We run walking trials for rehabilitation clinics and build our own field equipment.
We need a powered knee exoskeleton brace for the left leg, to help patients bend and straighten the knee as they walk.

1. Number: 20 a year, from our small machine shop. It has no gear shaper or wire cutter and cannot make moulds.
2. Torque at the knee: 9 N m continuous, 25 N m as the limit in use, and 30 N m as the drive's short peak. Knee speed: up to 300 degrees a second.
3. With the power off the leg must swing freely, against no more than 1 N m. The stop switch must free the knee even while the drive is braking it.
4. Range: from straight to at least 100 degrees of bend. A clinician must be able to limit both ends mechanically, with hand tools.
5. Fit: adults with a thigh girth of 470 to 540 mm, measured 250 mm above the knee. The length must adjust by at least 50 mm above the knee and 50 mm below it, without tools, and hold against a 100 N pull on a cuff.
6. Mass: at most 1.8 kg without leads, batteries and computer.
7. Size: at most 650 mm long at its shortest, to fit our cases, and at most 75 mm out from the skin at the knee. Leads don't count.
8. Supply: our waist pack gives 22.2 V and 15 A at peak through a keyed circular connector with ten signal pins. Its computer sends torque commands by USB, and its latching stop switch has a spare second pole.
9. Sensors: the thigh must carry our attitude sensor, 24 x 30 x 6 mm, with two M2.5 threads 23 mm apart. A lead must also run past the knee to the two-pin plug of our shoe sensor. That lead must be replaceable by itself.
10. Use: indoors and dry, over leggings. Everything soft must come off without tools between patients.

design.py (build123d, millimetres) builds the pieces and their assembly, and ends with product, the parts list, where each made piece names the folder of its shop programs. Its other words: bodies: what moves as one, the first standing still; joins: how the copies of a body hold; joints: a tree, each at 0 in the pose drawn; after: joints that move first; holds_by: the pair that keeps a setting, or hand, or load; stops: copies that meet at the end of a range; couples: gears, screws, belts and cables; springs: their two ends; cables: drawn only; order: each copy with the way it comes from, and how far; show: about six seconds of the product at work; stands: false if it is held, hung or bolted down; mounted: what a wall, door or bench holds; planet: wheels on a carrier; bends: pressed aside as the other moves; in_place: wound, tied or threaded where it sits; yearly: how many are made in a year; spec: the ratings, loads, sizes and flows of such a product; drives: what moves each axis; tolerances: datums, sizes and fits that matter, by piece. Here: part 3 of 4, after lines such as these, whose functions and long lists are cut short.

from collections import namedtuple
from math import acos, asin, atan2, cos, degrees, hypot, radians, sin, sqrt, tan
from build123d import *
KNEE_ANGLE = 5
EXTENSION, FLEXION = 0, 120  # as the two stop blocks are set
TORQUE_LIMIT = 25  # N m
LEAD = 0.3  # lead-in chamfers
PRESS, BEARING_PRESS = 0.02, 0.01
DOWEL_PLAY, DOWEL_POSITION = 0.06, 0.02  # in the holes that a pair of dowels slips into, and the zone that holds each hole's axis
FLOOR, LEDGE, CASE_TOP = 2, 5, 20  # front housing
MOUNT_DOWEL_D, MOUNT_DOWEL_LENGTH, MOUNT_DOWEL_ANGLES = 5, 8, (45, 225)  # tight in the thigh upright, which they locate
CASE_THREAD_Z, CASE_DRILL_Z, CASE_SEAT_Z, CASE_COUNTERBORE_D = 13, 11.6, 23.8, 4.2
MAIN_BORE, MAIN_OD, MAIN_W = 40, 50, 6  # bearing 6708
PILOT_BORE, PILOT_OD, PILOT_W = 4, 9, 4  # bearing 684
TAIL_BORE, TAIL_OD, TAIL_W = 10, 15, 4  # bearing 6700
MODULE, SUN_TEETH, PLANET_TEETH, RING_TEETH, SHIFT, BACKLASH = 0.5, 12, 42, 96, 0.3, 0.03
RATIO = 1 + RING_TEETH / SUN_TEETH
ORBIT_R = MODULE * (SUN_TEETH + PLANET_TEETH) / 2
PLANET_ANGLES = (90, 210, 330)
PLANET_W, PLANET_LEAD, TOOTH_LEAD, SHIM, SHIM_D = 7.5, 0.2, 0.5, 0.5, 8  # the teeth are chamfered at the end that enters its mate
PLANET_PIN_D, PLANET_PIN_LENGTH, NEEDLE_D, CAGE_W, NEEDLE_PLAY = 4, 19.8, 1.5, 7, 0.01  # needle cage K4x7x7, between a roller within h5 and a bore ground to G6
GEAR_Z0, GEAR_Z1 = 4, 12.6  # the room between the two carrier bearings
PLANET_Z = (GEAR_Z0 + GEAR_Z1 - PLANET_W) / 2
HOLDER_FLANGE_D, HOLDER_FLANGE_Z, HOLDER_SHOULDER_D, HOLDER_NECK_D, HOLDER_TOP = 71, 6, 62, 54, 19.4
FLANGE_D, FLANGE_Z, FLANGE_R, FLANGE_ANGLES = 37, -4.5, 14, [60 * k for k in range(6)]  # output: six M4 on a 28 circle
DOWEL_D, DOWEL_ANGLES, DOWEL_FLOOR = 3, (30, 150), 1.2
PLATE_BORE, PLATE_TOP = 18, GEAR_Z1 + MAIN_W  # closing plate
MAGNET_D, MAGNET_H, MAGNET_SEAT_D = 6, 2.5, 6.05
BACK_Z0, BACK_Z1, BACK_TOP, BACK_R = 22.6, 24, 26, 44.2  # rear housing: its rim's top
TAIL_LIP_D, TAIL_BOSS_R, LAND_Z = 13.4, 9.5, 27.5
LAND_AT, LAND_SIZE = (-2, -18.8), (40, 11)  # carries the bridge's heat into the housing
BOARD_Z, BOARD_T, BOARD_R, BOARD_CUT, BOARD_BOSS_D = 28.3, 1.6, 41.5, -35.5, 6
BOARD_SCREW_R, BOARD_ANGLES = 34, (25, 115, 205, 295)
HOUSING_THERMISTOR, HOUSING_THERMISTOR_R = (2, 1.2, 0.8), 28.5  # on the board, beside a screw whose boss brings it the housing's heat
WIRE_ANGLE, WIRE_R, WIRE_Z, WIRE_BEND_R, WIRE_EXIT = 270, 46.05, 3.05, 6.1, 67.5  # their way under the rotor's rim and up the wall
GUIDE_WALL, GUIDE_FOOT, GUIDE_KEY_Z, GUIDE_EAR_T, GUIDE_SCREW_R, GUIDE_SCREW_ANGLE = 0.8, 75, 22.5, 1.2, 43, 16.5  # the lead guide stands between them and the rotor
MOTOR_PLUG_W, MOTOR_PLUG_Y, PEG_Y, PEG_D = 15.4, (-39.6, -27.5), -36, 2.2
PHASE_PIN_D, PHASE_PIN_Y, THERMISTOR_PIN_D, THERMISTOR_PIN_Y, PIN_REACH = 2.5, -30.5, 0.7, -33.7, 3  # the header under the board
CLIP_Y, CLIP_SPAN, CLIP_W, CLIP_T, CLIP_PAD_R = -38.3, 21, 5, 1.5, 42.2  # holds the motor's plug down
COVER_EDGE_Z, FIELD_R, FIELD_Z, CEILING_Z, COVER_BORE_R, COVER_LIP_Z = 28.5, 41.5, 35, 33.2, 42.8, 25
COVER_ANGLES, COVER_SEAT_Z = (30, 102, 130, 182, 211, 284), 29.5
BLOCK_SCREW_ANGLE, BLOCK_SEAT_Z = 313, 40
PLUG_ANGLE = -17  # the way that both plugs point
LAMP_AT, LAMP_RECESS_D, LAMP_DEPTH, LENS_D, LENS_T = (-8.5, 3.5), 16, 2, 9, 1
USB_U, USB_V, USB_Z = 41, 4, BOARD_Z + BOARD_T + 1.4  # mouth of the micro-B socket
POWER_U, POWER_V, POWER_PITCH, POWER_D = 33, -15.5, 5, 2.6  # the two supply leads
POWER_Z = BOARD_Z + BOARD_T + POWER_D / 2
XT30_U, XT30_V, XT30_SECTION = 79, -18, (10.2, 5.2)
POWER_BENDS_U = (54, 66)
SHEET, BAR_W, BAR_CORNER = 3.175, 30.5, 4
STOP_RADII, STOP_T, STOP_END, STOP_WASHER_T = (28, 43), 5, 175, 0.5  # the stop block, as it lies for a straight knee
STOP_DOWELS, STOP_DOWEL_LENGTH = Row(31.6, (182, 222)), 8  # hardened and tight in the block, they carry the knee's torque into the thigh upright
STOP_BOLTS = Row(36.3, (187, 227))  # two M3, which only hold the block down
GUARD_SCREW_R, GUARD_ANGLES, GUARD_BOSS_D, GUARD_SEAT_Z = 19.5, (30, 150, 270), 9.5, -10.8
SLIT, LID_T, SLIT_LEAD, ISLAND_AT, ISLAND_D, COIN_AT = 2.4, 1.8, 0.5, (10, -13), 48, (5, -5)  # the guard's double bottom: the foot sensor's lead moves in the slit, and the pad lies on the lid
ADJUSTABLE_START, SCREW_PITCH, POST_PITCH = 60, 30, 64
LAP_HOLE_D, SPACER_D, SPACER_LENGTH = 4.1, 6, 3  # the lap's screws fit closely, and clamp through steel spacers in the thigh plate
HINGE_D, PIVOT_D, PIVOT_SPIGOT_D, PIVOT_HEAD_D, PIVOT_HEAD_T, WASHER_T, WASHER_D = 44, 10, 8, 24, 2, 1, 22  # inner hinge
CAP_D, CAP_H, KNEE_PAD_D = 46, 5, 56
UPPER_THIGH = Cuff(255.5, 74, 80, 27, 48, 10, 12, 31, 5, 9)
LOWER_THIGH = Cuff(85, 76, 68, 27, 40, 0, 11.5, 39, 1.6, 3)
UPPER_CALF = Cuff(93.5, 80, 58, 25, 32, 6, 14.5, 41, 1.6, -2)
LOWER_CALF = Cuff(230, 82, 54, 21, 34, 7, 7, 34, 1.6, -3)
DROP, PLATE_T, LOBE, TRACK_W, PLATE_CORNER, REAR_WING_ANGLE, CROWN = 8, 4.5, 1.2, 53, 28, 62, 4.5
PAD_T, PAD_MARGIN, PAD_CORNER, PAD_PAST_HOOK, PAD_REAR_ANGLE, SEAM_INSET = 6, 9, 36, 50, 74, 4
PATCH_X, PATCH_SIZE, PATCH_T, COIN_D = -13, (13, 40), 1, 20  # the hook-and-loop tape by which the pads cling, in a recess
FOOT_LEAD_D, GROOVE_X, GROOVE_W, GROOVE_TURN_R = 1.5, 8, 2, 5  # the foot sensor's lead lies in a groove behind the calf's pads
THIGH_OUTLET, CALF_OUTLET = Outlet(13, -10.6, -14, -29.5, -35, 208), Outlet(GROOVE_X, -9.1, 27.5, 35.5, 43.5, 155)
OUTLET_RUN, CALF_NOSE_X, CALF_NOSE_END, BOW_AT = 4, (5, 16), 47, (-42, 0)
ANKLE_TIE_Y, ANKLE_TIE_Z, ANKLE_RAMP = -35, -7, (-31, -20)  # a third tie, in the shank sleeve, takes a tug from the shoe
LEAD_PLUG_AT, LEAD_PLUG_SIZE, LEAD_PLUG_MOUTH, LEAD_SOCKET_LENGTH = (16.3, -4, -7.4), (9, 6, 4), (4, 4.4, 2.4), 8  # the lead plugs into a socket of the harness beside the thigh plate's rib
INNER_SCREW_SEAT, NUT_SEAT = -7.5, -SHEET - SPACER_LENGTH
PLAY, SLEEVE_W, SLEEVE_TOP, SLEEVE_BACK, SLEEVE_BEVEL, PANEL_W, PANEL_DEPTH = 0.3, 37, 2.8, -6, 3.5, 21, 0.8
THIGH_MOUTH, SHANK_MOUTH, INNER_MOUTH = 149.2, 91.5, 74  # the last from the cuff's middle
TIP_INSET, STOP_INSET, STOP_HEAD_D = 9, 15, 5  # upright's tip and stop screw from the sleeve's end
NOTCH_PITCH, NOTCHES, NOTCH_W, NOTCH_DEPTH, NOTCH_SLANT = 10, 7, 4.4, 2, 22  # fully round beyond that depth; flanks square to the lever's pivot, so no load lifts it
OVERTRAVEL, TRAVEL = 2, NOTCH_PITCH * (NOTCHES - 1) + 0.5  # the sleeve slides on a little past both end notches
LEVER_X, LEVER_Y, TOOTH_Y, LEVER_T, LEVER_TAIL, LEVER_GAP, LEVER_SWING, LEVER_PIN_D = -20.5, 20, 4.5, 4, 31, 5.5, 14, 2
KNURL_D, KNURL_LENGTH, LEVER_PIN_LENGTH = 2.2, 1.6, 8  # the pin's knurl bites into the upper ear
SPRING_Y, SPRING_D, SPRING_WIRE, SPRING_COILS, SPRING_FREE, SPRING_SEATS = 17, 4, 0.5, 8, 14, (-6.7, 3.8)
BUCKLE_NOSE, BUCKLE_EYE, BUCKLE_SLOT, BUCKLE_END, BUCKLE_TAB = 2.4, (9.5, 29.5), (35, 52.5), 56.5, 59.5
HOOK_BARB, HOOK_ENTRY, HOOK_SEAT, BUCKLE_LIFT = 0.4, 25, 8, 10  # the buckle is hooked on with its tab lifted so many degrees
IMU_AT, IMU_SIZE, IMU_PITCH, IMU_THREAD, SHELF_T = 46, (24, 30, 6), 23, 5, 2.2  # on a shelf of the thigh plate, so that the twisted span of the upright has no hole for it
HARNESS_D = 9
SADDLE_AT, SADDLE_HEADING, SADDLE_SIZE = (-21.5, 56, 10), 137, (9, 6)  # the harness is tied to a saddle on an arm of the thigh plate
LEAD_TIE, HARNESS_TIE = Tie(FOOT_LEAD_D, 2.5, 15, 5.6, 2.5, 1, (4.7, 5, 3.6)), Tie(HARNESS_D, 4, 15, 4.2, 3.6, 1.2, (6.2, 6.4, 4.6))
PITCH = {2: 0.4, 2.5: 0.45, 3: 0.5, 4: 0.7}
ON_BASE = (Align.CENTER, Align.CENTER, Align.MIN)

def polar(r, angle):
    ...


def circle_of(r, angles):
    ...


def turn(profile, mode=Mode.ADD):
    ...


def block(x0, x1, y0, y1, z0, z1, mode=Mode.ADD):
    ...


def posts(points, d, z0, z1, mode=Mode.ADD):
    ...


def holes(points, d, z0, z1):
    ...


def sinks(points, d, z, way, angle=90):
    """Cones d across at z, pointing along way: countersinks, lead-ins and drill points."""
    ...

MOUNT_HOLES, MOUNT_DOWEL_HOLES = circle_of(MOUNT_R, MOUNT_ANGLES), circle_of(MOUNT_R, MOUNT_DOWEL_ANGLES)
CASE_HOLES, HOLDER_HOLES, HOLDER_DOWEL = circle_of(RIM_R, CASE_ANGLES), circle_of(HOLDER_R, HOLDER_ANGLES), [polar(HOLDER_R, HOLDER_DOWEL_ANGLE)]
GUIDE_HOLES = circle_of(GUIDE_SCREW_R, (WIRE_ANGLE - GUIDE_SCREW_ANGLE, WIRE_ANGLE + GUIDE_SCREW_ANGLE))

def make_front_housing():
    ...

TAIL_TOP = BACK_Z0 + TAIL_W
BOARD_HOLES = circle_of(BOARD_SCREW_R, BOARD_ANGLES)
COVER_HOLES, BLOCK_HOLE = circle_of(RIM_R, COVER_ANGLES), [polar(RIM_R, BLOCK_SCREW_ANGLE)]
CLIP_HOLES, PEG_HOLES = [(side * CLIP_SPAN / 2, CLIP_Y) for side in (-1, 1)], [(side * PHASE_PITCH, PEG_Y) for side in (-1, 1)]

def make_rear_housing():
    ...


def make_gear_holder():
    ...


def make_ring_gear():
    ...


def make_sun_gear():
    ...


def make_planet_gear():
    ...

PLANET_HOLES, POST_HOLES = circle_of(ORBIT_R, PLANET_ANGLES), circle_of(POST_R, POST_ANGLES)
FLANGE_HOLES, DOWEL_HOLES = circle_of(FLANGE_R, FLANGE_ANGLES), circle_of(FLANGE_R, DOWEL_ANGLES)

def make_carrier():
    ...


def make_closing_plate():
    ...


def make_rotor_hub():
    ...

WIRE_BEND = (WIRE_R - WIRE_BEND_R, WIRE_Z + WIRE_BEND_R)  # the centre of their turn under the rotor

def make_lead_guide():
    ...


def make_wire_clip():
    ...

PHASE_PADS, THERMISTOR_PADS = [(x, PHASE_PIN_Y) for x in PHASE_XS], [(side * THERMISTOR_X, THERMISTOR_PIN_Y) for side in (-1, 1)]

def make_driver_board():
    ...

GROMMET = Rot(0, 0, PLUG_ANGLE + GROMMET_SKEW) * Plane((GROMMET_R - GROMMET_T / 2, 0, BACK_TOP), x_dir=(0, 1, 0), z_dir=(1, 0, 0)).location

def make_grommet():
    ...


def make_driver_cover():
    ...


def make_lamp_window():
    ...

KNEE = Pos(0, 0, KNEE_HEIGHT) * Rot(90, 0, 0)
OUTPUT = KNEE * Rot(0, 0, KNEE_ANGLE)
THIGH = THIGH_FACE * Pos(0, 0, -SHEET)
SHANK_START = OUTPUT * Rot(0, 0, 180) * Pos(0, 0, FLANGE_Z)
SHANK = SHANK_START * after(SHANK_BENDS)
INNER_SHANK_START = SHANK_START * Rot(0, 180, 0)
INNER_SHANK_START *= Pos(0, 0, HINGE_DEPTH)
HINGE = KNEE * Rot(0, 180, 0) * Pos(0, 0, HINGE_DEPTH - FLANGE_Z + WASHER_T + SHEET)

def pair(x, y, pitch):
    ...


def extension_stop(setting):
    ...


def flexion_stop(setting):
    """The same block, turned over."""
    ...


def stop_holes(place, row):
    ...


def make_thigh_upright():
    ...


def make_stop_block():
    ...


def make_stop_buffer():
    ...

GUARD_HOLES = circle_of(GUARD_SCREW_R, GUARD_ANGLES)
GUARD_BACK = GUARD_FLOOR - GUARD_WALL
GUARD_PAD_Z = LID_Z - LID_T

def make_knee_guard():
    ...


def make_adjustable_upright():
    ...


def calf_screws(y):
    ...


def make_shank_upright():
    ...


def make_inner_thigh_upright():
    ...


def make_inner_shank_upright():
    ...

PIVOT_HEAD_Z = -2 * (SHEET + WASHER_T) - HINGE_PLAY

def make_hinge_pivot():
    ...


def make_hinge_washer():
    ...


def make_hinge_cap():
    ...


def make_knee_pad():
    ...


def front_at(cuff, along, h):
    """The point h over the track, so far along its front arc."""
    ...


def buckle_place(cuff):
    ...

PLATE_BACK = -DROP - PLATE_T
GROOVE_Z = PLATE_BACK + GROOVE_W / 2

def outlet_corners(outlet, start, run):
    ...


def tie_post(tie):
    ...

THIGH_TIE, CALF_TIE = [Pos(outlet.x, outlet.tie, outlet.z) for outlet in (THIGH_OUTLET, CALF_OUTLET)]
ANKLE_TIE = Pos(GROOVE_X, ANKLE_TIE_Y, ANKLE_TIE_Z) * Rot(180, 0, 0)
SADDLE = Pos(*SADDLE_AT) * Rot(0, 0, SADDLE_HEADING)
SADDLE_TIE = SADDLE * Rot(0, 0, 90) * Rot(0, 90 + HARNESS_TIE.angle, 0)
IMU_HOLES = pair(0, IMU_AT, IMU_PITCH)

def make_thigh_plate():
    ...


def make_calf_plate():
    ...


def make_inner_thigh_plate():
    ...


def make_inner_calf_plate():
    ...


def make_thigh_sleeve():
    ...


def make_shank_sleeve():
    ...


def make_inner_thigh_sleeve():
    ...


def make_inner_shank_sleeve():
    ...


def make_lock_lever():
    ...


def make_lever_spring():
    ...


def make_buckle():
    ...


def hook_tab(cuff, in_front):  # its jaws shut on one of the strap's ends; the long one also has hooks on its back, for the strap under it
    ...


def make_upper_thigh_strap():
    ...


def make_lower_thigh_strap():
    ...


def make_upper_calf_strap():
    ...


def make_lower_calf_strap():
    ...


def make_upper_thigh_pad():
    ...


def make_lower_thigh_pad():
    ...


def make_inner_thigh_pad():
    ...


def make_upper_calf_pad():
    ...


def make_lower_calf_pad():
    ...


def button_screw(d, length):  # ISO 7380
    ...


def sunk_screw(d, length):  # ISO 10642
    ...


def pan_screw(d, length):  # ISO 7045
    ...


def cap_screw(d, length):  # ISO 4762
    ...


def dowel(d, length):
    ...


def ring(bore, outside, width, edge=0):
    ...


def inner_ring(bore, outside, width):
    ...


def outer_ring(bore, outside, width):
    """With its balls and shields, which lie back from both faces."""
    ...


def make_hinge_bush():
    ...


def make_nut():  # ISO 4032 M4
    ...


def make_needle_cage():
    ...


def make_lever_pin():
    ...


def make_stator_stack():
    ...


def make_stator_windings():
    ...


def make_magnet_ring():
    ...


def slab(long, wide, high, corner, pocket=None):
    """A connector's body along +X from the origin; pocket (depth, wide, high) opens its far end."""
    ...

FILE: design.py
def make_usb_plug():  # USB micro-B
    with BuildPart() as plug:
        block(-4, 1.6, -3.45, 3.45, -0.9 - PRESS, 0.9 + PRESS)
        with Locations((1.6, 0, 0)):
            add(slab(18, 10.6, 7, 2.2))
        with Locations(Pos(19.6, 0, 0) * Rot(0, 90, 0)):
            Cone(3.1, 2, 8, align=ON_BASE)
    return plug.part


def make_xt30_socket():
    with BuildPart() as socket:
        add(slab(8, *XT30_SECTION, 1.5))
        block(-6, 0, -4.2, 4.2, -1.8, 1.8)
        for k in range(3):
            for side in (-1, 1):
                block(2 + 1.8 * k, 2.8 + 1.8 * k, -3, 3, side * 2.2, side * 3, Mode.SUBTRACT)
    return socket.part


def motor_pins(z0, z1, mode=Mode.ADD):
    posts(PHASE_PADS, PHASE_PIN_D, z0, z1, mode)
    posts(THERMISTOR_PADS, THERMISTOR_PIN_D, z0, z1, mode)


def make_motor_plug():  # its two pegs let it lie one way only
    with BuildPart() as plug:
        block(-MOTOR_PLUG_W / 2, MOTOR_PLUG_W / 2, *MOTOR_PLUG_Y, BACK_Z1, LAND_Z)
        posts(PEG_HOLES, PEG_D, BACK_Z1 - 1.2, BACK_Z1)
        motor_pins(LAND_Z - PIN_REACH - 0.1, LAND_Z, Mode.SUBTRACT)
        sinks(PHASE_PADS, PHASE_PIN_D + 2 * LEAD, LAND_Z, -1)
    return plug.part


def make_motor_header():
    with BuildPart() as header:
        block(-MOTOR_PLUG_W / 2, MOTOR_PLUG_W / 2, BOARD_CUT + 0.5, MOTOR_PLUG_Y[1], LAND_Z, BOARD_Z)
        motor_pins(LAND_Z - PIN_REACH, BOARD_Z + BOARD_T + 0.6)
    return header.part


def make_patch():
    with BuildPart() as tape:
        with BuildSketch():
            RectangleRounded(*PATCH_SIZE, 2)
        extrude(amount=-PATCH_T)
    return tape.part


def make_coin():
    with BuildPart() as tape:
        posts([(0, 0)], COIN_D, -PATCH_T, 0)
    return tape.part


def make_waist_plug():
    with BuildPart() as plug:
        turn([(0, 0), (5.2, 0), (6.5, 12), (7.5, 12), (7.5, 30, 0.6), (6, 30), (6, 38), (5, 38), (5, 32), (0, 32)])
        block(5.5, 6.8, -0.8, 0.8, 30, 37)
    return plug.part


def make_cable_tie():
    with BuildPart() as tie:
        add(ring(HARNESS_D, HARNESS_D + 2, 2.5))
        block(HARNESS_D / 2 + 0.2, HARNESS_D / 2 + 4.5, -2.2, 2.2, -1, 3.5)
    return tie.part


def tie_loop(tie, grown):
    """The outline of what a tie goes round, grown by so much."""
    (x, z), lean = tie_post(tie), degrees(acos((tie.cable - tie.post) / (tie.cable + tie.post)))
    near = circle_of(tie.cable / 2 + grown, (tie.angle + lean, tie.angle + 180, tie.angle - lean))
    far = [(x + dx, z + dz) for dx, dz in circle_of(tie.post / 2 + grown, (tie.angle - lean, tie.angle, tie.angle + lean))]
    with BuildSketch(Plane.XZ) as loop:
        with BuildLine():
            for arc, then in ((near, far), (far, near)):
                ThreePointArc(*arc)
                Line(arc[2], then[0])
        make_face()
    return loop.sketch


def anchor_tie(tie):
    x, z = tie_post(tie) if tie.post > tie.cable else (0, 0)
    foot = z + max(tie.post, tie.cable) / 2 + PLAY
    with BuildPart() as strip:
        extrude(tie_loop(tie, tie.thick), tie.wide / 2, both=True)
        extrude(tie_loop(tie, 0), tie.wide, both=True, mode=Mode.SUBTRACT)
        with BuildSketch(Plane.XY.offset(foot)):  # the head, with the pawl's slot
            with Locations((x, 0)):
                Rectangle(*tie.head[:2])
                Rectangle(2 * tie.thick, tie.wide + PLAY, mode=Mode.SUBTRACT)
        extrude(amount=tie.head[2] - PLAY)
    return strip.part


def make_lead_socket():
    with BuildPart() as socket:
        add(slab(LEAD_SOCKET_LENGTH, *LEAD_PLUG_SIZE[1:], 0.6))
        block(-LEAD_PLUG_MOUTH[0], 0, -LEAD_PLUG_MOUTH[1] / 2, LEAD_PLUG_MOUTH[1] / 2, -LEAD_PLUG_MOUTH[2] / 2, LEAD_PLUG_MOUTH[2] / 2)
    return socket.part


def make_inertial_unit():
    with BuildPart() as unit:
        with BuildSketch():
            RectangleRounded(*IMU_SIZE[:2], 2)
        extrude(amount=IMU_SIZE[2])
        holes(pair(0, 0, IMU_PITCH), 2.5, 0, IMU_THREAD)
    return unit.part


def make_thermal_pad():  # 1 thick as sold, and squeezed to its gap
    with BuildPart() as sheet:
        with BuildSketch():
            RectangleRounded(*LAND_SIZE, 2)
        extrude(amount=BOARD_Z - LAND_Z)
    return sheet.part


# ================================================================ places
FLIP = Rot(180, 0, 0)
CUFFS = (UPPER_THIGH, LOWER_THIGH, UPPER_CALF, LOWER_CALF)
OUTER = [THIGH * Pos(0, c.at, 0) for c in CUFFS[:2]] + [SHANK * Pos(0, c.at, 0) * Rot(0, 0, 180) for c in CUFFS[2:]]
INNER = [place * Pos(0, 0, -2 * (c.radius + DROP)) * FLIP for place, c in zip(OUTER, CUFFS)]
# each sleeve: its place, its cuff, the length to its mouth, and the way along Y in which its mouth lies
SLEEVES = [(OUTER[0], UPPER_THIGH, UPPER_THIGH.at - THIGH_MOUTH, -1), (INNER[0], UPPER_THIGH, INNER_MOUTH, 1), (OUTER[3], LOWER_CALF, LOWER_CALF.at - SHANK_MOUTH, 1), (INNER[3], LOWER_CALF, INNER_MOUTH, -1)]
LEVERS = [place * Pos(LEVER_X, way * (length - LEVER_Y), -SHEET / 2) * Rot(90 + 90 * way, 0, 0) for place, _, length, way in SLEEVES]
STOP_SCREWS = [place * Pos(0, -way * (cuff.high / 2 - STOP_INSET), -SHEET) * FLIP for place, cuff, _, way in SLEEVES]
PLATE_SCREWS = [place * Pos(x, y, INNER_SCREW_SEAT) * FLIP for place, screws in ((OUTER[2], calf_screws(0)), (INNER[1], pair(0, 0, POST_PITCH)), (INNER[2], pair(0, 0, POST_PITCH))) for x, y in screws]
STOPS = [extension_stop(EXTENSION), flexion_stop(FLEXION)]
BLOCK_DOWELS, BLOCK_SCREWS = [[KNEE * Pos(x, y, -SHEET - STOP_T) for stop in STOPS for x, y in stop_holes(stop, row)] for row in (STOP_DOWELS, STOP_BOLTS)]
LEAD_TIES = [OUTER[1] * THIGH_TIE, OUTER[2] * CALF_TIE, OUTER[3] * ANKLE_TIE]
LEAD_PLUG = OUTER[1] * Pos(*LEAD_PLUG_AT) * Rot(0, 0, 90)
KNEE_PADS = [HINGE * Pos(0, 0, PIVOT_HEAD_Z - PIVOT_HEAD_T - PATCH_T), OUTPUT * Pos(0, 0, GUARD_PAD_Z)]
COINS = [place * Pos(*spot, PATCH_T) for place, spot in zip(KNEE_PADS, ((0, 0), COIN_AT))]
PATCHES = [place * Pos(PATCH_X, 0, PATCH_T - DROP - PLATE_T) for place in OUTER + INNER]
LAP_SCREWS = [OUTER[1] * Pos(x, y, 0) for x, y in pair(0, 0, SCREW_PITCH)]
ROTOR = KNEE * Rot(0, 0, RATIO * KNEE_ANGLE + 180 / SUN_TEETH)
PLANETS = [OUTPUT * Rot(0, 0, a) * Pos(ORBIT_R, 0, 0) for a in PLANET_ANGLES]
PLANET_TURN = -RING_TEETH / PLANET_TEETH
PLUGS = KNEE * Rot(0, 0, PLUG_ANGLE)


def at(place, x=0, y=0, z=0):
    return (place * Pos(x, y, z)).position


def way(place, x=0, y=0, z=0):
    return at(place, x, y, z) - place.position

def on(place, points, z, turned=Location()):
    return [place * Pos(x, y, z) * turned for x, y in points]


def cable(d, finish, corners, ease=20):
    """A cable through corners (body, point), each rounded over the length ease, and to a radius of three diameters at least."""
    runs = [b - a for (_, a), (_, b) in zip(corners, corners[1:])]
    least = [0, *[3.05 * d * tan(radians(before.get_angle(then)) / 2) for before, then in zip(runs, runs[1:])], 0]
    through = [(*corners[0], runs[0])]
    for k, (body, corner) in enumerate(corners[1:-1], 1):
        before, then = runs[k - 1], runs[k]
        reach = max(least[k], min(ease, *[min(0.45 * run.length, run.length - other) for run, other in ((before, least[k - 1]), (then, least[k + 1]))]))
        through += [(body, corner + run.normalized() * side * reach, run) for run, side in ((before, -1), (then, 1)) if (corner + run.normalized() * side * reach - through[-1][1]).length > 0.3]
    through.append((*corners[-1], runs[-1]))
    return {"d": d, "finish": finish, "through": [[body, list(point), list(run.normalized())] for body, point, run in through]}


def fixed(place, points, body="thigh"):
    return [(body, at(place, *p)) for p in points]


UNDER_BUCKLE = front_at(UPPER_THIGH, UPPER_THIGH.hook + 28, HARNESS_D / 2)
HARNESS = (fixed(KNEE, [(90, -20, 31), (56, 27, 26), (16, 91, 15)]) + fixed(OUTER[1] * SADDLE, [(-40, 0, 0), (26, 0, 0)])
           + fixed(OUTER[0], [(UNDER_BUCKLE[0], y, UNDER_BUCKLE[1]) for y in (-42, TRAVEL + UPPER_THIGH.high / 2 + PAD_MARGIN)]))  # straight for as far as the cuff slides along it
WAIST = Plane(HARNESS[-1][1], z_dir=HARNESS[-1][1] - HARNESS[-2][1]).location
TIE = Plane(HARNESS[0][1] + (HARNESS[1][1] - HARNESS[0][1]) * 0.48, x_dir=(HARNESS[1][1] - HARNESS[0][1]).cross(Vector(0, -1, 0)), z_dir=HARNESS[1][1] - HARNESS[0][1]).location
CALF = SHANK * Rot(0, 0, 180)
FOOT = CALF * Pos(-36, -323, -19.5) * Rot(0, 0, 180)
IMU_LEAD = [(IMU_SIZE[0] / 2, 42), (18.5, 42), (18.5, 22)]  # on the thigh plate
SLACK_X, SLACK_Y, SLACK_PITCH = 13, -177, 10  # the foot sensor's lead lies to and fro between the calf cuffs, for the slider's travel


def motor_lead(x, d):
    """From the winding's end, under the rotor and up the lead guide to the motor's plug."""
    across, high = lambda r: -sqrt(r * r - x * x), (BACK_Z1 + LAND_Z) / 2
    out, down = polar(WIRE_BEND_R, -90 - WIRE_EXIT)
    corners = [(WIRE_BEND[0] + out, WIRE_BEND[1] + down), (WIRE_BEND[0] - WIRE_BEND_R * tan(radians(WIRE_EXIT / 2)), WIRE_Z), (WIRE_R, WIRE_Z), (WIRE_R, high)]
    return cable(d, "white plastic", fixed(KNEE, [*[(x, across(r), z) for r, z in corners], (x, MOTOR_PLUG_Y[0], high)]), WIRE_BEND_R)


def foot_lead():
    """From the shoe's plug by three ties to its own plug on the thigh plate; the bow at the knee lies in the guard's slit, where nothing presses on it."""
    tail = [(-36, -323, -19.5), (-24, -323, -19.5), (0, -331, -19.5), (19, -322, -19.5), (23, -302, -16), (GROOVE_X, -279, ANKLE_TIE_Z)]
    ankle = [(GROOVE_X, y, z) for y, z in ((ANKLE_TIE_Y, ANKLE_TIE_Z), (ANKLE_RAMP[0], ANKLE_TIE_Z), (ANKLE_RAMP[1], GROOVE_Z), (ANKLE_RAMP[1] + 5, GROOVE_Z))]
    turns = (GROOVE_X, -SLACK_X, SLACK_X, -SLACK_X, GROOVE_X)
    slack = [(x, SLACK_Y + k * SLACK_PITCH, GROOVE_Z) for k in range(4) for x in turns[k:k + 2]]
    calf, thigh = [[(x, y, outlet.z) for x, y in outlet_corners(outlet, outlet.tie, OUTLET_RUN)] for outlet in (CALF_OUTLET, THIGH_OUTLET)]
    rise = [(GROOVE_X, CALF_OUTLET.start + y, z) for y, z in ((1, GROOVE_Z), (5, CALF_OUTLET.z))]
    x, y, z = LEAD_PLUG_AT
    to_plug = [(THIGH_OUTLET.x, THIGH_OUTLET.tie + 5, THIGH_OUTLET.z), (THIGH_OUTLET.x, THIGH_OUTLET.start, z - 1), (x, y - 4, z), (x, y, z)]
    below = cable(FOOT_LEAD_D, "black rubber", fixed(CALF, tail, "shank slider") + fixed(OUTER[3], ankle, "shank slider") + fixed(CALF, slack[:4], "shank slider")
                  + fixed(CALF, slack[4:], "shank") + fixed(OUTER[2], rise + calf, "shank"), 12)
    above = cable(FOOT_LEAD_D, "black rubber", fixed(OUTER[1], thigh[::-1] + to_plug))
    bow = ["shank", list(at(KNEE, *BOW_AT, GUARD_BACK - SLIT / 2)), list(way(KNEE, y=1))]
    return {**below, "through": [*below["through"], bow, *above["through"]]}


def branch(d, corners, y):
    """A sensor's lead, which rises behind the upright's rear edge and enters the harness below its anchor."""
    return cable(d, "black rubber", fixed(OUTER[1], [*corners, (*corners[-1][:2], SADDLE_AT[2] + 2)]) + in_harness(3, -0.5, y))


def power_corners(side):
    return [(u, v + side * POWER_PITCH / 2, POWER_Z) for u, v in zip((POWER_U, *POWER_BENDS_U, XT30_U), (POWER_V, POWER_V, XT30_V, XT30_V))]


def in_harness(start, x, y):
    return [(body, p + Vector(x, y, 0)) for body, p in HARNESS[start:]]


if __name__ == "__main__":
    main_inner, main_outer = inner_ring(MAIN_BORE, MAIN_OD, MAIN_W), outer_ring(MAIN_BORE, MAIN_OD, MAIN_W)
    planet, cage, shim, planet_pin = make_planet_gear(), make_needle_cage(), ring(PLANET_PIN_D + 0.05, SHIM_D, SHIM), dowel(PLANET_PIN_D, PLANET_PIN_LENGTH)
    lever, spring, lever_pin, buckle = make_lock_lever(), make_lever_spring(), make_lever_pin(), make_buckle()
    pads = make_upper_thigh_pad(), make_lower_thigh_pad(), make_upper_calf_pad(), make_lower_calf_pad()
    mount_dowel, output_dowel, nut, lap_washer, plate_washer = dowel(MOUNT_DOWEL_D, MOUNT_DOWEL_LENGTH), dowel(DOWEL_D, 8), make_nut(), ring(4.3, 9, 0.8), ring(3.2, 7, 0.5)
    post_screw, holder_screw, mount_screw, case_screw = sunk_screw(3, 12), sunk_screw(2.5, 6), sunk_screw(3, 8), cap_screw(2, 10)
    clip_screw, cover_screw, stop_screw, small_screw = pan_screw(2, 5), pan_screw(2, 8), pan_screw(2.5, 3), button_screw(2.5, 6)
    output_screw, lap_screw, plate_screw, spacer = button_screw(4, 10), button_screw(4, 14), button_screw(3, 8), ring(4.3, SPACER_D, SPACER_LENGTH)
    stop_block, buffer, block_screw, block_washer, guard_screw = make_stop_block(), make_stop_buffer(), button_screw(3, 8), ring(3.2, 7, STOP_WASHER_T), button_screw(3, 6)
    block_dowel, sensor_screw, lead_tie = dowel(DOWEL_D, STOP_DOWEL_LENGTH), sunk_screw(2.5, 6), anchor_tie(LEAD_TIE)
    knee_pad, patch, coin = make_knee_pad(), make_patch(), make_coin()
    bearings = on(KNEE, [(0, 0)], GEAR_Z0 - MAIN_W) + on(KNEE, [(0, 0)], GEAR_Z1)
    assembly = Compound(children=[
        KNEE * make_front_housing(),  # Front housing-1
        KNEE * make_rear_housing(),  # Rear housing-1
        KNEE * make_driver_cover(),  # Driver cover-1
        KNEE * Pos(*LAMP_AT, FIELD_Z - LAMP_DEPTH - 0.7) * make_lamp_window(),  # Lamp window-1
        KNEE * GROMMET * make_grommet(),  # Grommet-1
        KNEE * make_gear_holder(),  # Gear holder-1
        KNEE * make_ring_gear(),  # Ring gear-1
        KNEE * make_stator_stack(),  # Stator stack-1
        KNEE * make_stator_windings(),  # Stator windings-1
        ROTOR * make_magnet_ring(),  # Rotor magnet ring-1
        ROTOR * make_rotor_hub(),  # Rotor hub-1
        ROTOR * make_sun_gear(),  # Sun gear-1
        ROTOR * Pos(0, 0, TAIL_TOP - MAGNET_H) * dowel(MAGNET_D, MAGNET_H),  # Encoder magnet-1
        OUTPUT * make_carrier(),  # Carrier-1
        OUTPUT * make_closing_plate(),  # Closing plate-1
        *[place * Pos(0, 0, PLANET_Z) * Rot(0, 0, PLANET_TURN * KNEE_ANGLE) * planet for place in PLANETS],  # Planet gear
        *[place * Pos(0, 0, (GEAR_Z0 + GEAR_Z1 - CAGE_W) / 2) * cage for place in PLANETS],  # Needle cage
        *[place * Pos(0, 0, PLATE_TOP - PLANET_PIN_LENGTH) * planet_pin for place in PLANETS],  # Planet pin
        *[place * Pos(0, 0, z) * shim for z in (GEAR_Z0, GEAR_Z1 - SHIM) for place in PLANETS],  # Shim
        *[place * main_outer for place in bearings],  # Carrier bearing outer ring
        *[place * main_inner for place in bearings],  # Carrier bearing inner ring
        KNEE * Pos(0, 0, GEAR_Z0 - PILOT_W) * outer_ring(PILOT_BORE, PILOT_OD, PILOT_W),  # Sun bearing outer ring-1
        KNEE * Pos(0, 0, GEAR_Z0 - PILOT_W) * inner_ring(PILOT_BORE, PILOT_OD, PILOT_W),  # Sun bearing inner ring-1
        KNEE * Pos(0, 0, BACK_Z0) * outer_ring(TAIL_BORE, TAIL_OD, TAIL_W),  # Rotor bearing outer ring-1
        KNEE * Pos(0, 0, BACK_Z0) * inner_ring(TAIL_BORE, TAIL_OD, TAIL_W),  # Rotor bearing inner ring-1
        *[place * post_screw for place in on(OUTPUT, POST_HOLES, PLATE_TOP)],  # Carrier screw
        *[place * holder_screw for place in on(KNEE, HOLDER_HOLES, 0, FLIP)],  # Holder screw
        KNEE * Pos(*HOLDER_DOWEL[0], 0) * dowel(DOWEL_D, HOLDER_FLANGE_Z),  # Holder dowel-1
        *[place * case_screw for place in on(KNEE, CASE_HOLES, CASE_SEAT_Z)],  # Housing screw
        KNEE * make_lead_guide(),  # Lead guide-1
        *[place * clip_screw for place in on(KNEE, GUIDE_HOLES, LEDGE + GUIDE_EAR_T)],  # Guide screw
        KNEE * make_motor_plug(),  # Motor plug-1
        KNEE * make_motor_header(),  # Motor header-1
        KNEE * Pos(0, CLIP_Y, LAND_Z) * make_wire_clip(),  # Wire clip-1
        *[place * clip_screw for place in on(KNEE, CLIP_HOLES, LAND_Z + CLIP_T)],  # Clip screw
        KNEE * Pos(*LAND_AT, LAND_Z) * make_thermal_pad(),  # Thermal pad-1
        KNEE * Pos(0, 0, BOARD_Z) * make_driver_board(),  # Driver board-1
        PLUGS * Pos(USB_U - 5, USB_V, USB_Z) * slab(5, 7.5, 2.8, 0.5, (4, 6.9, 1.8)),  # USB socket-1
        KNEE * Rot(0, 0, BOARD_ANGLES[1]) * Pos(HOUSING_THERMISTOR_R, 0, BOARD_Z + BOARD_T + HOUSING_THERMISTOR[2] / 2) * slab(*HOUSING_THERMISTOR, 0.1),  # Housing thermistor-1
        *[place * small_screw for place in on(KNEE, BOARD_HOLES, BOARD_Z + BOARD_T)],  # Board screw
        *[place * cover_screw for place in on(KNEE, COVER_HOLES, COVER_SEAT_Z)],  # Cover screw
        KNEE * Pos(*BLOCK_HOLE[0], BLOCK_SEAT_Z) * pan_screw(2, 20),  # Long cover screw-1
        PLUGS * Pos(USB_U, USB_V, USB_Z) * make_usb_plug(),  # USB plug-1
        PLUGS * Pos(XT30_U, XT30_V, POWER_Z) * slab(13, *XT30_SECTION, 1.5, (6, 8.4, 3.6)),  # Power plug-1
        PLUGS * Pos(XT30_U + 13, XT30_V, POWER_Z) * make_xt30_socket(),  # Power socket-1
        TIE * make_cable_tie(),  # Cable tie-1
        WAIST * make_waist_plug(),  # Waist plug-1
        OUTER[1] * SADDLE_TIE * anchor_tie(HARNESS_TIE),  # Harness tie-1
        *[place * lead_tie for place in LEAD_TIES],  # Lead tie
        FOOT * slab(*LEAD_PLUG_SIZE, 0.6, LEAD_PLUG_MOUTH),  # Foot sensor plug-1
        LEAD_PLUG * slab(*LEAD_PLUG_SIZE, 0.6, LEAD_PLUG_MOUTH),  # Foot lead plug-1
        LEAD_PLUG * Pos(LEAD_PLUG_SIZE[0], 0, 0) * make_lead_socket(),  # Foot lead socket-1
        KNEE * make_thigh_upright(),  # Thigh upright-1
        *[place * mount_dowel for place in on(KNEE, MOUNT_DOWEL_HOLES, LEDGE - MOUNT_DOWEL_LENGTH)],  # Mounting dowel
        *[place * mount_screw for place in on(KNEE, MOUNT_HOLES, -SHEET, FLIP)],  # Mounting screw
        SHANK_START * make_shank_upright(),  # Shank upright-1
        *[place * output_dowel for place in on(OUTPUT, DOWEL_HOLES, FLANGE_Z - SHEET)],  # Output dowel
        *[place * output_screw for place in on(OUTPUT, FLANGE_HOLES, FLANGE_Z - SHEET, FLIP)],  # Output screw
        *[KNEE * place * stop_block for place in STOPS],  # Stop block
        *[KNEE * place * buffer for place in STOPS],  # Stop buffer
        *[place * block_dowel for place in BLOCK_DOWELS],  # Block dowel
        *[place * FLIP * block_washer for place in BLOCK_SCREWS],  # Block washer
        *[place * FLIP * Pos(0, 0, STOP_WASHER_T) * block_screw for place in BLOCK_SCREWS],  # Block screw
        OUTPUT * make_knee_guard(),  # Knee guard-1
        *[place * guard_screw for place in on(OUTPUT, GUARD_HOLES, GUARD_SEAT_Z, FLIP)],  # Guard screw
        THIGH * make_adjustable_upright(),  # Adjustable upright-1
        *[place * Pos(0, 0, SHEET) * lap_screw for place in LAP_SCREWS],  # Lap screw
        *[place * Pos(0, 0, NUT_SEAT) * spacer for place in LAP_SCREWS],  # Lap spacer
        *[place * Pos(0, 0, NUT_SEAT) * FLIP * lap_washer for place in LAP_SCREWS],  # Lap washer
        *[place * Pos(0, 0, NUT_SEAT - 0.8) * FLIP * nut for place in LAP_SCREWS],  # Lap nut
        OUTER[1] * Pos(0, IMU_AT, PLATE_BACK + SHELF_T) * make_inertial_unit(),  # Inertial unit-1
        *[place * sensor_screw for place in on(OUTER[1], IMU_HOLES, PLATE_BACK, FLIP)],  # Sensor screw
        HINGE * make_inner_thigh_upright(),  # Inner thigh upright-1
        INNER_SHANK_START * make_inner_shank_upright(),  # Inner shank upright-1
        HINGE * make_hinge_pivot(),  # Hinge pivot-1
        HINGE * Pos(0, 0, -SHEET - WASHER_T) * make_hinge_washer(),  # Hinge washer-1
        HINGE * Pos(0, 0, -2 * (SHEET + WASHER_T)) * make_hinge_bush(),  # Hinge bush-1
        HINGE * make_hinge_cap(),  # Hinge cap-1
        HINGE * Pos(0, 0, CAP_H - 2) * button_screw(4, 10),  # Hinge screw-1
        *[place * coin for place in COINS],  # Hook coin
        *[place * Pos(0, 0, -PAD_T) * knee_pad for place in KNEE_PADS],  # Knee pad
        OUTER[0] * make_thigh_sleeve(),  # Thigh sleeve-1
        OUTER[1] * make_thigh_plate(),  # Thigh plate-1
        OUTER[2] * make_calf_plate(),  # Calf plate-1
        OUTER[3] * make_shank_sleeve(),  # Shank sleeve-1
        INNER[0] * make_inner_thigh_sleeve(),  # Inner thigh sleeve-1
        INNER[1] * make_inner_thigh_plate(),  # Inner thigh plate-1
        INNER[2] * make_inner_calf_plate(),  # Inner calf plate-1
        INNER[3] * make_inner_shank_sleeve(),  # Inner shank sleeve-1
        *[place * plate_washer for place in PLATE_SCREWS],  # Plate washer
        *[place * Pos(0, 0, 0.5) * plate_screw for place in PLATE_SCREWS],  # Plate screw
        *[place * stop_screw for place in STOP_SCREWS],  # Stop screw
        *[place * lever for place in LEVERS],  # Lock lever
        *[place * Pos(0, 0, LEVER_PIN_LENGTH / 2) * lever_pin for place in LEVERS],  # Lever pin
        *[place * Pos(SPRING_SEATS[0], SPRING_Y, 0) * Rot(0, 90, 0) * spring for place in LEVERS],  # Lever spring
        *[place * buckle_place(cuff) * buckle for place, cuff in zip(OUTER, CUFFS)],  # Buckle
        OUTER[0] * make_upper_thigh_strap(),  # Upper thigh strap-1
        OUTER[1] * make_lower_thigh_strap(),  # Lower thigh strap-1
        OUTER[2] * make_upper_calf_strap(),  # Upper calf strap-1
        OUTER[3] * make_lower_calf_strap(),  # Lower calf strap-1
        OUTER[0] * hook_tab(UPPER_THIGH, True),  # Upper thigh front tab-1
        OUTER[0] * hook_tab(UPPER_THIGH, False),  # Upper thigh rear tab-1
        OUTER[1] * hook_tab(LOWER_THIGH, True),  # Lower thigh front tab-1
        OUTER[1] * hook_tab(LOWER_THIGH, False),  # Lower thigh rear tab-1
        OUTER[2] * hook_tab(UPPER_CALF, True),  # Upper calf front tab-1
        OUTER[2] * hook_tab(UPPER_CALF, False),  # Upper calf rear tab-1
        OUTER[3] * hook_tab(LOWER_CALF, True),  # Lower calf front tab-1
        OUTER[3] * hook_tab(LOWER_CALF, False),  # Lower calf rear tab-1
        *[place * patch for place in PATCHES],  # Hook patch
        *[place[0] * pads[0] for place in (OUTER, INNER)],  # Upper thigh pad
        OUTER[1] * pads[1],  # Lower thigh pad-1
        INNER[1] * make_inner_thigh_pad(),  # Inner thigh pad-1
        *[place[2] * pads[2] for place in (OUTER, INNER)],  # Upper calf pad
        *[place[3] * pads[3] for place in (OUTER, INNER)],  # Lower calf pad
    ])


# ================================================================ the product
def copies(name, first, last=None):
    return [f"{name}-{k}" for k in (range(first, last + 1) if last else range(1, first + 1))]


def made(names, material, finish, **more):
    return {name: {"folder": name.lower().replace(" ", "_"), "material": material, "finish": finish, **more} for name in names}


def bought(name, material, finish, grams, **more):
    return {"bought": name, "material": material, "finish": finish, "grams": grams, **more}


def put(names, place=None, x=0, y=0, z=1, travel=40):
    step = {"put": [names] if isinstance(names, str) else names}
    return {**step, "from": list(way(place, x, y, z).normalized()), "travel": travel} if place is not None else step


def tied(name):
    return {"put": [name], "in_place": "tied"}


def rings(name, k=1):
    return [f"{name} outer ring-{k}", f"{name} inner ring-{k}"]


CUFF_NAMES = ("Upper thigh", "Lower thigh", "Upper calf", "Lower calf")
OUTER_PLATES = ("Thigh sleeve-1", "Thigh plate-1", "Calf plate-1", "Shank sleeve-1")
INNER_PLATES = ("Inner thigh sleeve-1", "Inner thigh plate-1", "Inner calf plate-1", "Inner shank sleeve-1")
PAD_NAMES = [("Upper thigh pad-1", "Upper thigh pad-2"), ("Lower thigh pad-1", "Inner thigh pad-1"), ("Upper calf pad-1", "Upper calf pad-2"), ("Lower calf pad-1", "Lower calf pad-2")]  # outer, inner
SLEEVE_NAMES = (OUTER_PLATES[0], INNER_PLATES[0], OUTER_PLATES[3], INNER_PLATES[3])
SLEEVE_BARS = ("Adjustable upright-1", "Inner thigh upright-1", "Shank upright-1", "Inner shank upright-1")
SLIDERS = ("thigh slider", "thigh slider", "shank slider", "shank slider")
LOCKS = ("outer thigh lock", "inner thigh lock", "outer shank lock", "inner shank lock")
MOTOR = "frameless outrunner motor 81 x 8, 36 slots, 42 poles, 100 rpm/V, 24 V, 1.05 N m, 3.5 N m at 37 A peak, with a thermistor in its winding"
MOTOR_PLUG = "keyed wire-to-board connector pair, 3 x 25 A, 45 A peak, and 2 signal pins"
LEAD_PLUG_PAIR = "keyed and latching 2-pin wire-to-wire connector pair, 2 mm pitch, 1 A"
KNEE_AXIS = list(way(KNEE, z=1))


def tabs(k):
    return [f"{CUFF_NAMES[k]} {end} tab-1" for end in ("front", "rear")]


def cuff_copies(k):
    return [OUTER_PLATES[k], INNER_PLATES[k], f"Buckle-{k + 1}", f"{CUFF_NAMES[k]} strap-1", *tabs(k), *PAD_NAMES[k], f"Hook patch-{k + 1}", f"Hook patch-{k + 5}"]


def sleeve_steps(k):
    place, _, length, mouth = SLEEVES[k]
    lean = list(way(LEVERS[k], *polar(-2.4, NOTCH_SLANT)))
    return [put(SLEEVE_NAMES[k], place, 0, -mouth, 0, length + 50), put(f"Stop screw-{k + 1}", place, z=-1, travel=15), put(f"Lever spring-{k + 1}", LEVERS[k], -1, 0, 0, 12),
            {"put": [f"Lock lever-{k + 1}"], "path": [lean, list(way(LEVERS[k], -11)), list(way(place, z=15))]}, put(f"Lever pin-{k + 1}", place, travel=12)]


def plate_steps(name, place, first, last):
    return [put(name, place, z=-1, travel=15), put(copies("Plate washer", first, last), place, z=-1, travel=15), put(copies("Plate screw", first, last), place, z=-1, travel=15)]


def pad_steps(places, side):
    return [put(name, place, z=-1, travel=25) for k, place in enumerate(places) for name in (f"Hook patch-{4 * side + k + 1}", PAD_NAMES[k][side])]


def buckle_step(k):
    place = OUTER[k] * buckle_place(CUFFS[k])
    return {"put": [f"Buckle-{k + 1}"], "turn": {"at": list(at(place, -HOOK_SEAT)), "axis": list(way(place, y=1)), "angle": BUCKLE_LIFT},
            "path": [list(way(place, BUCKLE_EYE[0] + 0.5)), list(way(place, z=20))]}


def cuff_load(k):
    """The leg's push on a cuff, fore and aft through its middle: the knee's torque is a couple on each link's two cuffs."""
    spread = CUFFS[k].at - CUFFS[k ^ 1].at
    return {"on": OUTER_PLATES[k], "newtons": round(1000 * TORQUE_LIMIT / abs(spread)), "way": list(way(OUTER[k], x=spread).normalized()), "at": list(at(OUTER[k], z=-DROP - CUFFS[k].radius))}


def dowel_fits(places, z):
    """Reamed holes for a pair of dowels, each given by a point on its axis."""
    return {"general": "ISO 2768-mK", "features": [{"at": [x, y, z], "size": "H7", "position": DOWEL_POSITION} for x, y in places]}


product = {
    "name": "Powered knee orthosis",
    "yearly": 20,
    "pieces": {
        **made(["Front housing", "Rear housing", "Gear holder", "Inner thigh upright", "Inner shank upright"], "aluminium 6061-T6", "#222328 anodised aluminium"),
        **made(["Rotor hub"], "aluminium 7075-T6", "#222328 anodised aluminium"),
        **made(["Carrier", "Closing plate", "Stop block"], "aluminium 7075-T6", "aluminium"),
        **made(["Thigh upright", "Adjustable upright", "Shank upright"], "titanium Ti-6Al-4V", "#8b8883 titanium"),
        **made(["Sun gear", "Planet gear"], "case-hardening steel 16MnCr5", "steel"),
        **made(["Ring gear"], "alloy steel 42CrMo4", "steel"),
        **made(["Hinge pivot"], "stainless steel 303", "stainless steel"),
        **made(["Hinge washer"], "acetal (POM)", "white plastic"),
        **made(["Wire clip"], "aluminium 6061-T6", "aluminium"),
        **made(["Lamp window"], "acrylic", "#2c74ad plastic"),
        **made(["Driver cover"], "PA12", "#2b2c31 plastic"),
        **made(["Hinge cap", "Knee guard", "Lead guide", "Lock lever", "Buckle", *[name[:-2] for name in OUTER_PLATES + INNER_PLATES]], "PA12", "#2e2d2d plastic"),
        **made([f"{name} strap" for name in CUFF_NAMES], "fabric", "black fabric"),
        **made(["Knee pad", "Inner thigh pad", *[f"{name} pad" for name in CUFF_NAMES]], "foam", "black foam"),
        **made(["Grommet"], "rubber EPDM", "black rubber"),
        **made(["Stop buffer"], "rubber NBR", "black rubber"),
        **made(["Lever spring"], "spring steel", "steel"),
        **made(["Driver board"], "FR4", "green"),
        "Stator stack": bought(MOTOR, "laminated silicon steel", "steel", 66),
        "Stator windings": bought(MOTOR, "copper", "copper", 48),
        "Rotor magnet ring": bought(MOTOR, "steel ring with neodymium magnets", "nickel", 51),
        "Encoder magnet": bought("neodymium magnet 6 x 2.5, magnetised across", "neodymium", "nickel", 0.5),
        "Carrier bearing outer ring": bought("thin section ball bearing 6708-ZZ, 40 x 50 x 6", "bearing steel", "ground steel", 13),
        "Carrier bearing inner ring": bought("thin section ball bearing 6708-ZZ, 40 x 50 x 6", "bearing steel", "ground steel", 8),
        "Sun bearing outer ring": {"bought": "BEARING 684"},
        "Sun bearing inner ring": {"bought": "BEARING 684"},
        "Rotor bearing outer ring": bought("ball bearing 6700-ZZ, 10 x 15 x 4", "bearing steel", "ground steel", 1.2),
        "Rotor bearing inner ring": bought("ball bearing 6700-ZZ, 10 x 15 x 4", "bearing steel", "ground steel", 0.7),
        "Needle cage": bought("needle bearing cage K4x7x7, 4 x 7 x 7", "bearing steel 100Cr6 needles in a cage", "bright steel", 0.5),
        "Planet pin": bought("needle roller 4 x 19.8, DIN 5402, 0 to -0.002", "hardened bearing steel 100Cr6, 60 HRC", "ground steel", 1.95),
        "Shim": bought("shim ring 4 x 8 x 0.5, steel, DIN 988", "steel strip, cold rolled", "steel", 0.148),
        "Lever pin": bought("knurled hinge pin for plastics 2 x 8, 2.2 over the knurl at one end", "stainless steel 303", "stainless steel", 0.2),
        "Lap spacer": bought("plain spacer for M4, 4.3 x 6 x 3, steel", "steel", "zinc steel", 0.32),
        "Hinge bush": bought("flanged polymer plain bearing 10 x 12 x 4, flange 18 x 1", "self-lubricating polymer", "dark grey plastic", 0.4),
        "Thermal pad": bought("thermal gap pad 40 x 11 x 1, 3 W/mK", "silicone", "grey rubber", 1.2),
        "Motor plug": bought(MOTOR_PLUG, "nylon with brass contacts", "black plastic", 1.6),
        "Motor header": bought(MOTOR_PLUG, "nylon with brass contacts", "black plastic", 0.9),
        **{name[:-2]: bought("alligator hook tab 50 x 50, a removable clip for the end of a loop strap", "fabric", "black fabric", 1.3) for k in range(4) for name in tabs(k)},
        "Hook patch": bought("self-adhesive low-profile hook-and-loop tape, mated pair, 13 wide, cut to 40", "fabric", "black fabric", 0.3),
        "Hook coin": bought("self-adhesive low-profile hook-and-loop coins, mated pair, 20 across", "fabric", "black fabric", 0.2),
        "USB socket": bought("USB socket, micro-B, for a board", "stainless steel 304", "nickel", 0.2),
        "Housing thermistor": bought("NTC thermistor 10 kilohm, 2 x 1.2, for a board", "ceramic", "black plastic", 0.01),
        "USB plug": bought("USB plug, micro-B, moulded on a 3 mm cable with all five cores", "pvc", "#33383d plastic", 2.8),
        "Power plug": bought("XT30 power connector pair, 15 A, 30 A peak", "nylon with brass contacts", "#f0b428 plastic", 1),
        "Power socket": bought("XT30 power connector pair, 15 A, 30 A peak", "nylon with brass contacts", "#f0b428 plastic", 1),
        "Waist plug": bought("keyed circular cable plug, 2 x 20 A and 10 signal pins", "nylon with brass contacts", "black plastic", 12),
        "Foot sensor plug": bought("keyed 2-pin cable plug, 2 mm pitch, 1 A", "nylon with brass contacts", "black plastic", 0.3),
        "Foot lead plug": bought(LEAD_PLUG_PAIR, "nylon with brass contacts", "black plastic", 0.3),
        "Foot lead socket": bought(LEAD_PLUG_PAIR, "nylon with brass contacts", "black plastic", 0.3),
        **{name: bought("cable tie 2.5 x 100, nylon, 80 N", "pa66", "black plastic", 0.3, flexible=True) for name in ("Cable tie", "Lead tie")},
        "Harness tie": bought("cable tie 3.6 x 140, nylon, 180 N", "pa66", "black plastic", 0.7, flexible=True),
        "Block dowel": bought("hardened dowel pin 3 m6 x 8, steel, ISO 8734", "hardened steel, 60 HRC", "ground steel", 0.44),
        "Inertial unit": bought("inertial measurement unit, 5 V 0.3 W, with moulded lead", "aluminium", "black anodised", 11,
                                threads=[{"male": False, "d": 2.5, "pitch": PITCH[2.5], "from": [x, y, 0], "to": [x, y, IMU_THREAD]} for x, y in pair(0, 0, IMU_PITCH)]),
        **{name: {"bought": size} for name, size in {
            "Carrier screw": "ISO10642 M3x12", "Holder screw": "ISO10642 M2.5x6", "Mounting screw": "ISO10642 M3x8", "Housing screw": "ISO4762 M2x10", "Clip screw": "ISO7045 M2x5", "Guide screw": "ISO7045 M2x5",
            "Cover screw": "ISO7045 M2x8", "Long cover screw": "ISO7045 M2x20", "Stop screw": "ISO7045 M2.5x3", "Board screw": "ISO7380 M2.5x6", "Sensor screw": "ISO10642 M2.5x6",
            "Output screw": "ISO7380 M4x10", "Hinge screw": "ISO7380 M4x10", "Plate screw": "ISO7380 M3x8", "Plate washer": "ISO7089 M3", "Lap washer": "ISO7089 M4", "Lap nut": "ISO4032 M4",
            "Block screw": "ISO7380 M3x8", "Block washer": "DIN137 M3", "Guard screw": "ISO7380 M3x6", "Holder dowel": "ISO2338 3x6", "Output dowel": "ISO2338 3x8", "Mounting dowel": "ISO2338 5x8"}.items()},
        "Lap screw": {"bought": "ISO7380 M4x14", "finish": "blackened steel"},
    },

    # Every screw is set with medium-strength threadlocker, those of the stop blocks and their guard anew at each setting, and gears and needle cages are greased.
    "bodies": {
        "thigh": ["Front housing-1"],
        "shank": ["Carrier-1", "Closing plate-1", *copies("Planet pin", 3), *copies("Shim", 6), *copies("Carrier screw", 3), *copies("Carrier bearing inner ring", 2), "Sun bearing outer ring-1",
                  "Shank upright-1", *copies("Output dowel", 2), *copies("Output screw", 6), "Inner shank upright-1", "Hinge bush-1", *cuff_copies(2), *copies("Stop screw", 3, 4),
                  *[f"Plate {part}-{k}" for part in ("screw", "washer") for k in (1, 2, 3, 6, 7)], "Knee guard-1", *copies("Guard screw", 3), "Hook coin-2", "Knee pad-2", "Lead tie-2"],
        "rotor": ["Rotor hub-1", "Rotor magnet ring-1", "Sun gear-1", "Encoder magnet-1", "Sun bearing inner ring-1", "Rotor bearing inner ring-1"],
        **{f"planet {k}": [f"Planet gear-{k}", f"Needle cage-{k}"] for k in (1, 2, 3)},
        "thigh slider": [*cuff_copies(0), *copies("Lever pin", 1, 2), *copies("Lever spring", 1, 2)],
        "shank slider": [*cuff_copies(3), *copies("Lever pin", 3, 4), *copies("Lever spring", 3, 4), "Foot sensor plug-1", "Lead tie-3"],
        **{name: [f"Lock lever-{k + 1}"] for k, name in enumerate(LOCKS)},
    },
    "joins": [
        ["Carrier bearing outer ring-1", "Front housing-1", "press"], ["Carrier bearing outer ring-2", "Gear holder-1", "press"],
        ["Carrier bearing inner ring-1", "Carrier-1", "press"], ["Carrier bearing inner ring-2", "Closing plate-1", "press"],
        ["Sun bearing outer ring-1", "Carrier-1", "press"], ["Rotor bearing outer ring-1", "Rear housing-1", "press"],
        ["Sun bearing inner ring-1", "Sun gear-1", "press"], ["Rotor bearing inner ring-1", "Rotor hub-1", "press"],  # push fits, out of which the rotor lifts
        ["Ring gear-1", "Gear holder-1", "press"], ["Holder dowel-1", "Gear holder-1", "press"], ["Stator stack-1", "Gear holder-1", "glue"],
        ["Sun gear-1", "Rotor hub-1", "press"], ["Rotor magnet ring-1", "Rotor hub-1", "glue"], ["Encoder magnet-1", "Rotor hub-1", "glue"],
        *[[pin, "Carrier-1", "press"] for pin in copies("Planet pin", 3) + copies("Output dowel", 2)], *[[pin, "Thigh upright-1", "press"] for pin in copies("Mounting dowel", 2)],
        ["Lamp window-1", "Driver cover-1", "glue"], ["Thermal pad-1", "Rear housing-1", "glue"], ["USB socket-1", "Driver board-1", "solder"], ["Housing thermistor-1", "Driver board-1", "solder"], ["Motor header-1", "Driver board-1", "solder"],
        ["USB plug-1", "USB socket-1", "press"],  # held by its own spring latches, and pulled out by hand
        ["Hinge bush-1", "Inner shank upright-1", "press"], ["Hinge pivot-1", "Inner thigh upright-1", "press"], *[[f"Stop buffer-{k}", f"Stop block-{k}", "glue"] for k in (1, 2)],
        *[[f"Block dowel-{k + 1}", f"Stop block-{k // 2 + 1}", "press"] for k in range(4)],
        ["Foot lead socket-1", "Thigh plate-1", "glue"], ["Harness tie-1", "Thigh plate-1", "tie"], *[[f"Lead tie-{k}", OUTER_PLATES[k], "tie"] for k in (1, 2, 3)],
        *[[f"Lever pin-{k + 1}", name, "press"] for k, name in enumerate(SLEEVE_NAMES)],
        *[join for k, name in enumerate(CUFF_NAMES) for join in (
            [f"Buckle-{k + 1}", OUTER_PLATES[k], "snap"], *[[tab, f"{name} strap-1", "clamp"] for tab in tabs(k)],
            *[[f"{name} strap-1", bar, "tie"] for bar in (f"Buckle-{k + 1}", OUTER_PLATES[k], INNER_PLATES[k])],  # drawn tight round both bars, and round the inner plate
            *[[f"Hook patch-{k + 1}", face, "glue"] for face in (OUTER_PLATES[k], PAD_NAMES[k][0])], *[[f"Hook patch-{k + 5}", face, "glue"] for face in (INNER_PLATES[k], PAD_NAMES[k][1])])],
        ["Hook coin-1", "Hinge pivot-1", "glue"], ["Hook coin-2", "Knee guard-1", "glue"], *[[f"Hook coin-{k}", f"Knee pad-{k}", "glue"] for k in (1, 2)],
    ],
    "joints": [
        {"name": "knee", "type": "hinge", "on": "thigh", "moves": "shank", "at": list(at(KNEE)), "axis": KNEE_AXIS, "range": [EXTENSION - KNEE_ANGLE, FLEXION - KNEE_ANGLE]},
        {"name": "rotor", "type": "hinge", "on": "thigh", "moves": "rotor", "at": list(at(KNEE, z=BACK_Z0)), "axis": KNEE_AXIS},
        *[{"name": f"planet {k + 1}", "type": "hinge", "on": "shank", "moves": f"planet {k + 1}", "at": list(at(place, z=PLANET_Z + PLANET_W / 2)), "axis": KNEE_AXIS} for k, place in enumerate(PLANETS)],
        *[{"name": SLIDERS[k], "type": "slide", "on": link, "moves": SLIDERS[k], "at": list(at(SLEEVES[k][0])), "axis": list(way(place, y=1)), "range": [-OVERTRAVEL, TRAVEL],
           "after": {LOCKS[k]: LEVER_SWING, LOCKS[k + 1]: LEVER_SWING}, "holds_by": [f"Lock lever-{k + 1}", SLEEVE_BARS[k]]} for k, link, place in ((0, "thigh", THIGH), (2, "shank", SHANK))],
        *[{"name": name, "type": "hinge", "on": SLIDERS[k], "moves": name, "at": list(at(LEVERS[k])), "axis": list(way(LEVERS[k], z=-1)), "range": [0, LEVER_SWING]} for k, name in enumerate(LOCKS)],
    ],
    "stops": [
        *[{"joint": "knee", "at": angle - KNEE_ANGLE, "between": ["Shank upright-1", f"Stop block-{k}"]} for k, angle in enumerate((EXTENSION, FLEXION), 1)],
        *[{"joint": SLIDERS[k], "at": end, "between": [SLEEVE_NAMES[k], f"Stop screw-{k + 1}"]} for k in (0, 2) for end in (-OVERTRAVEL, TRAVEL)],
        *[{"joint": name, "at": end, "between": [f"Lock lever-{k + 1}", other]} for k, name in enumerate(LOCKS) for end, other in ((0, SLEEVE_BARS[k]), (LEVER_SWING, SLEEVE_NAMES[k]))],
    ],
    "bends": [[buffer, "Shank upright-1"] for buffer in copies("Stop buffer", 2)],
    "couples": [
        {"follows": "rotor", "drive": "knee", "ratio": RATIO, "between": ["Sun gear-1", "Planet gear-1"], "planet": True},
        *[{"follows": f"planet {k}", "drive": "knee", "ratio": PLANET_TURN, "between": [f"Planet gear-{k}", "Ring gear-1"], "planet": True} for k in (1, 2, 3)],
    ],
    "springs": [{"copy": f"Lever spring-{k + 1}", "from": [SLIDERS[k], list(at(LEVERS[k], SPRING_SEATS[1], SPRING_Y))], "to": [name, list(at(LEVERS[k], SPRING_SEATS[0], SPRING_Y))]} for k, name in enumerate(LOCKS)],
    "drives": [{"joint": "knee", "by": ["Stator stack-1", "Rotor magnet ring-1"], "rated": 9, "peak": 30, "speed": 300, "brake": False}],
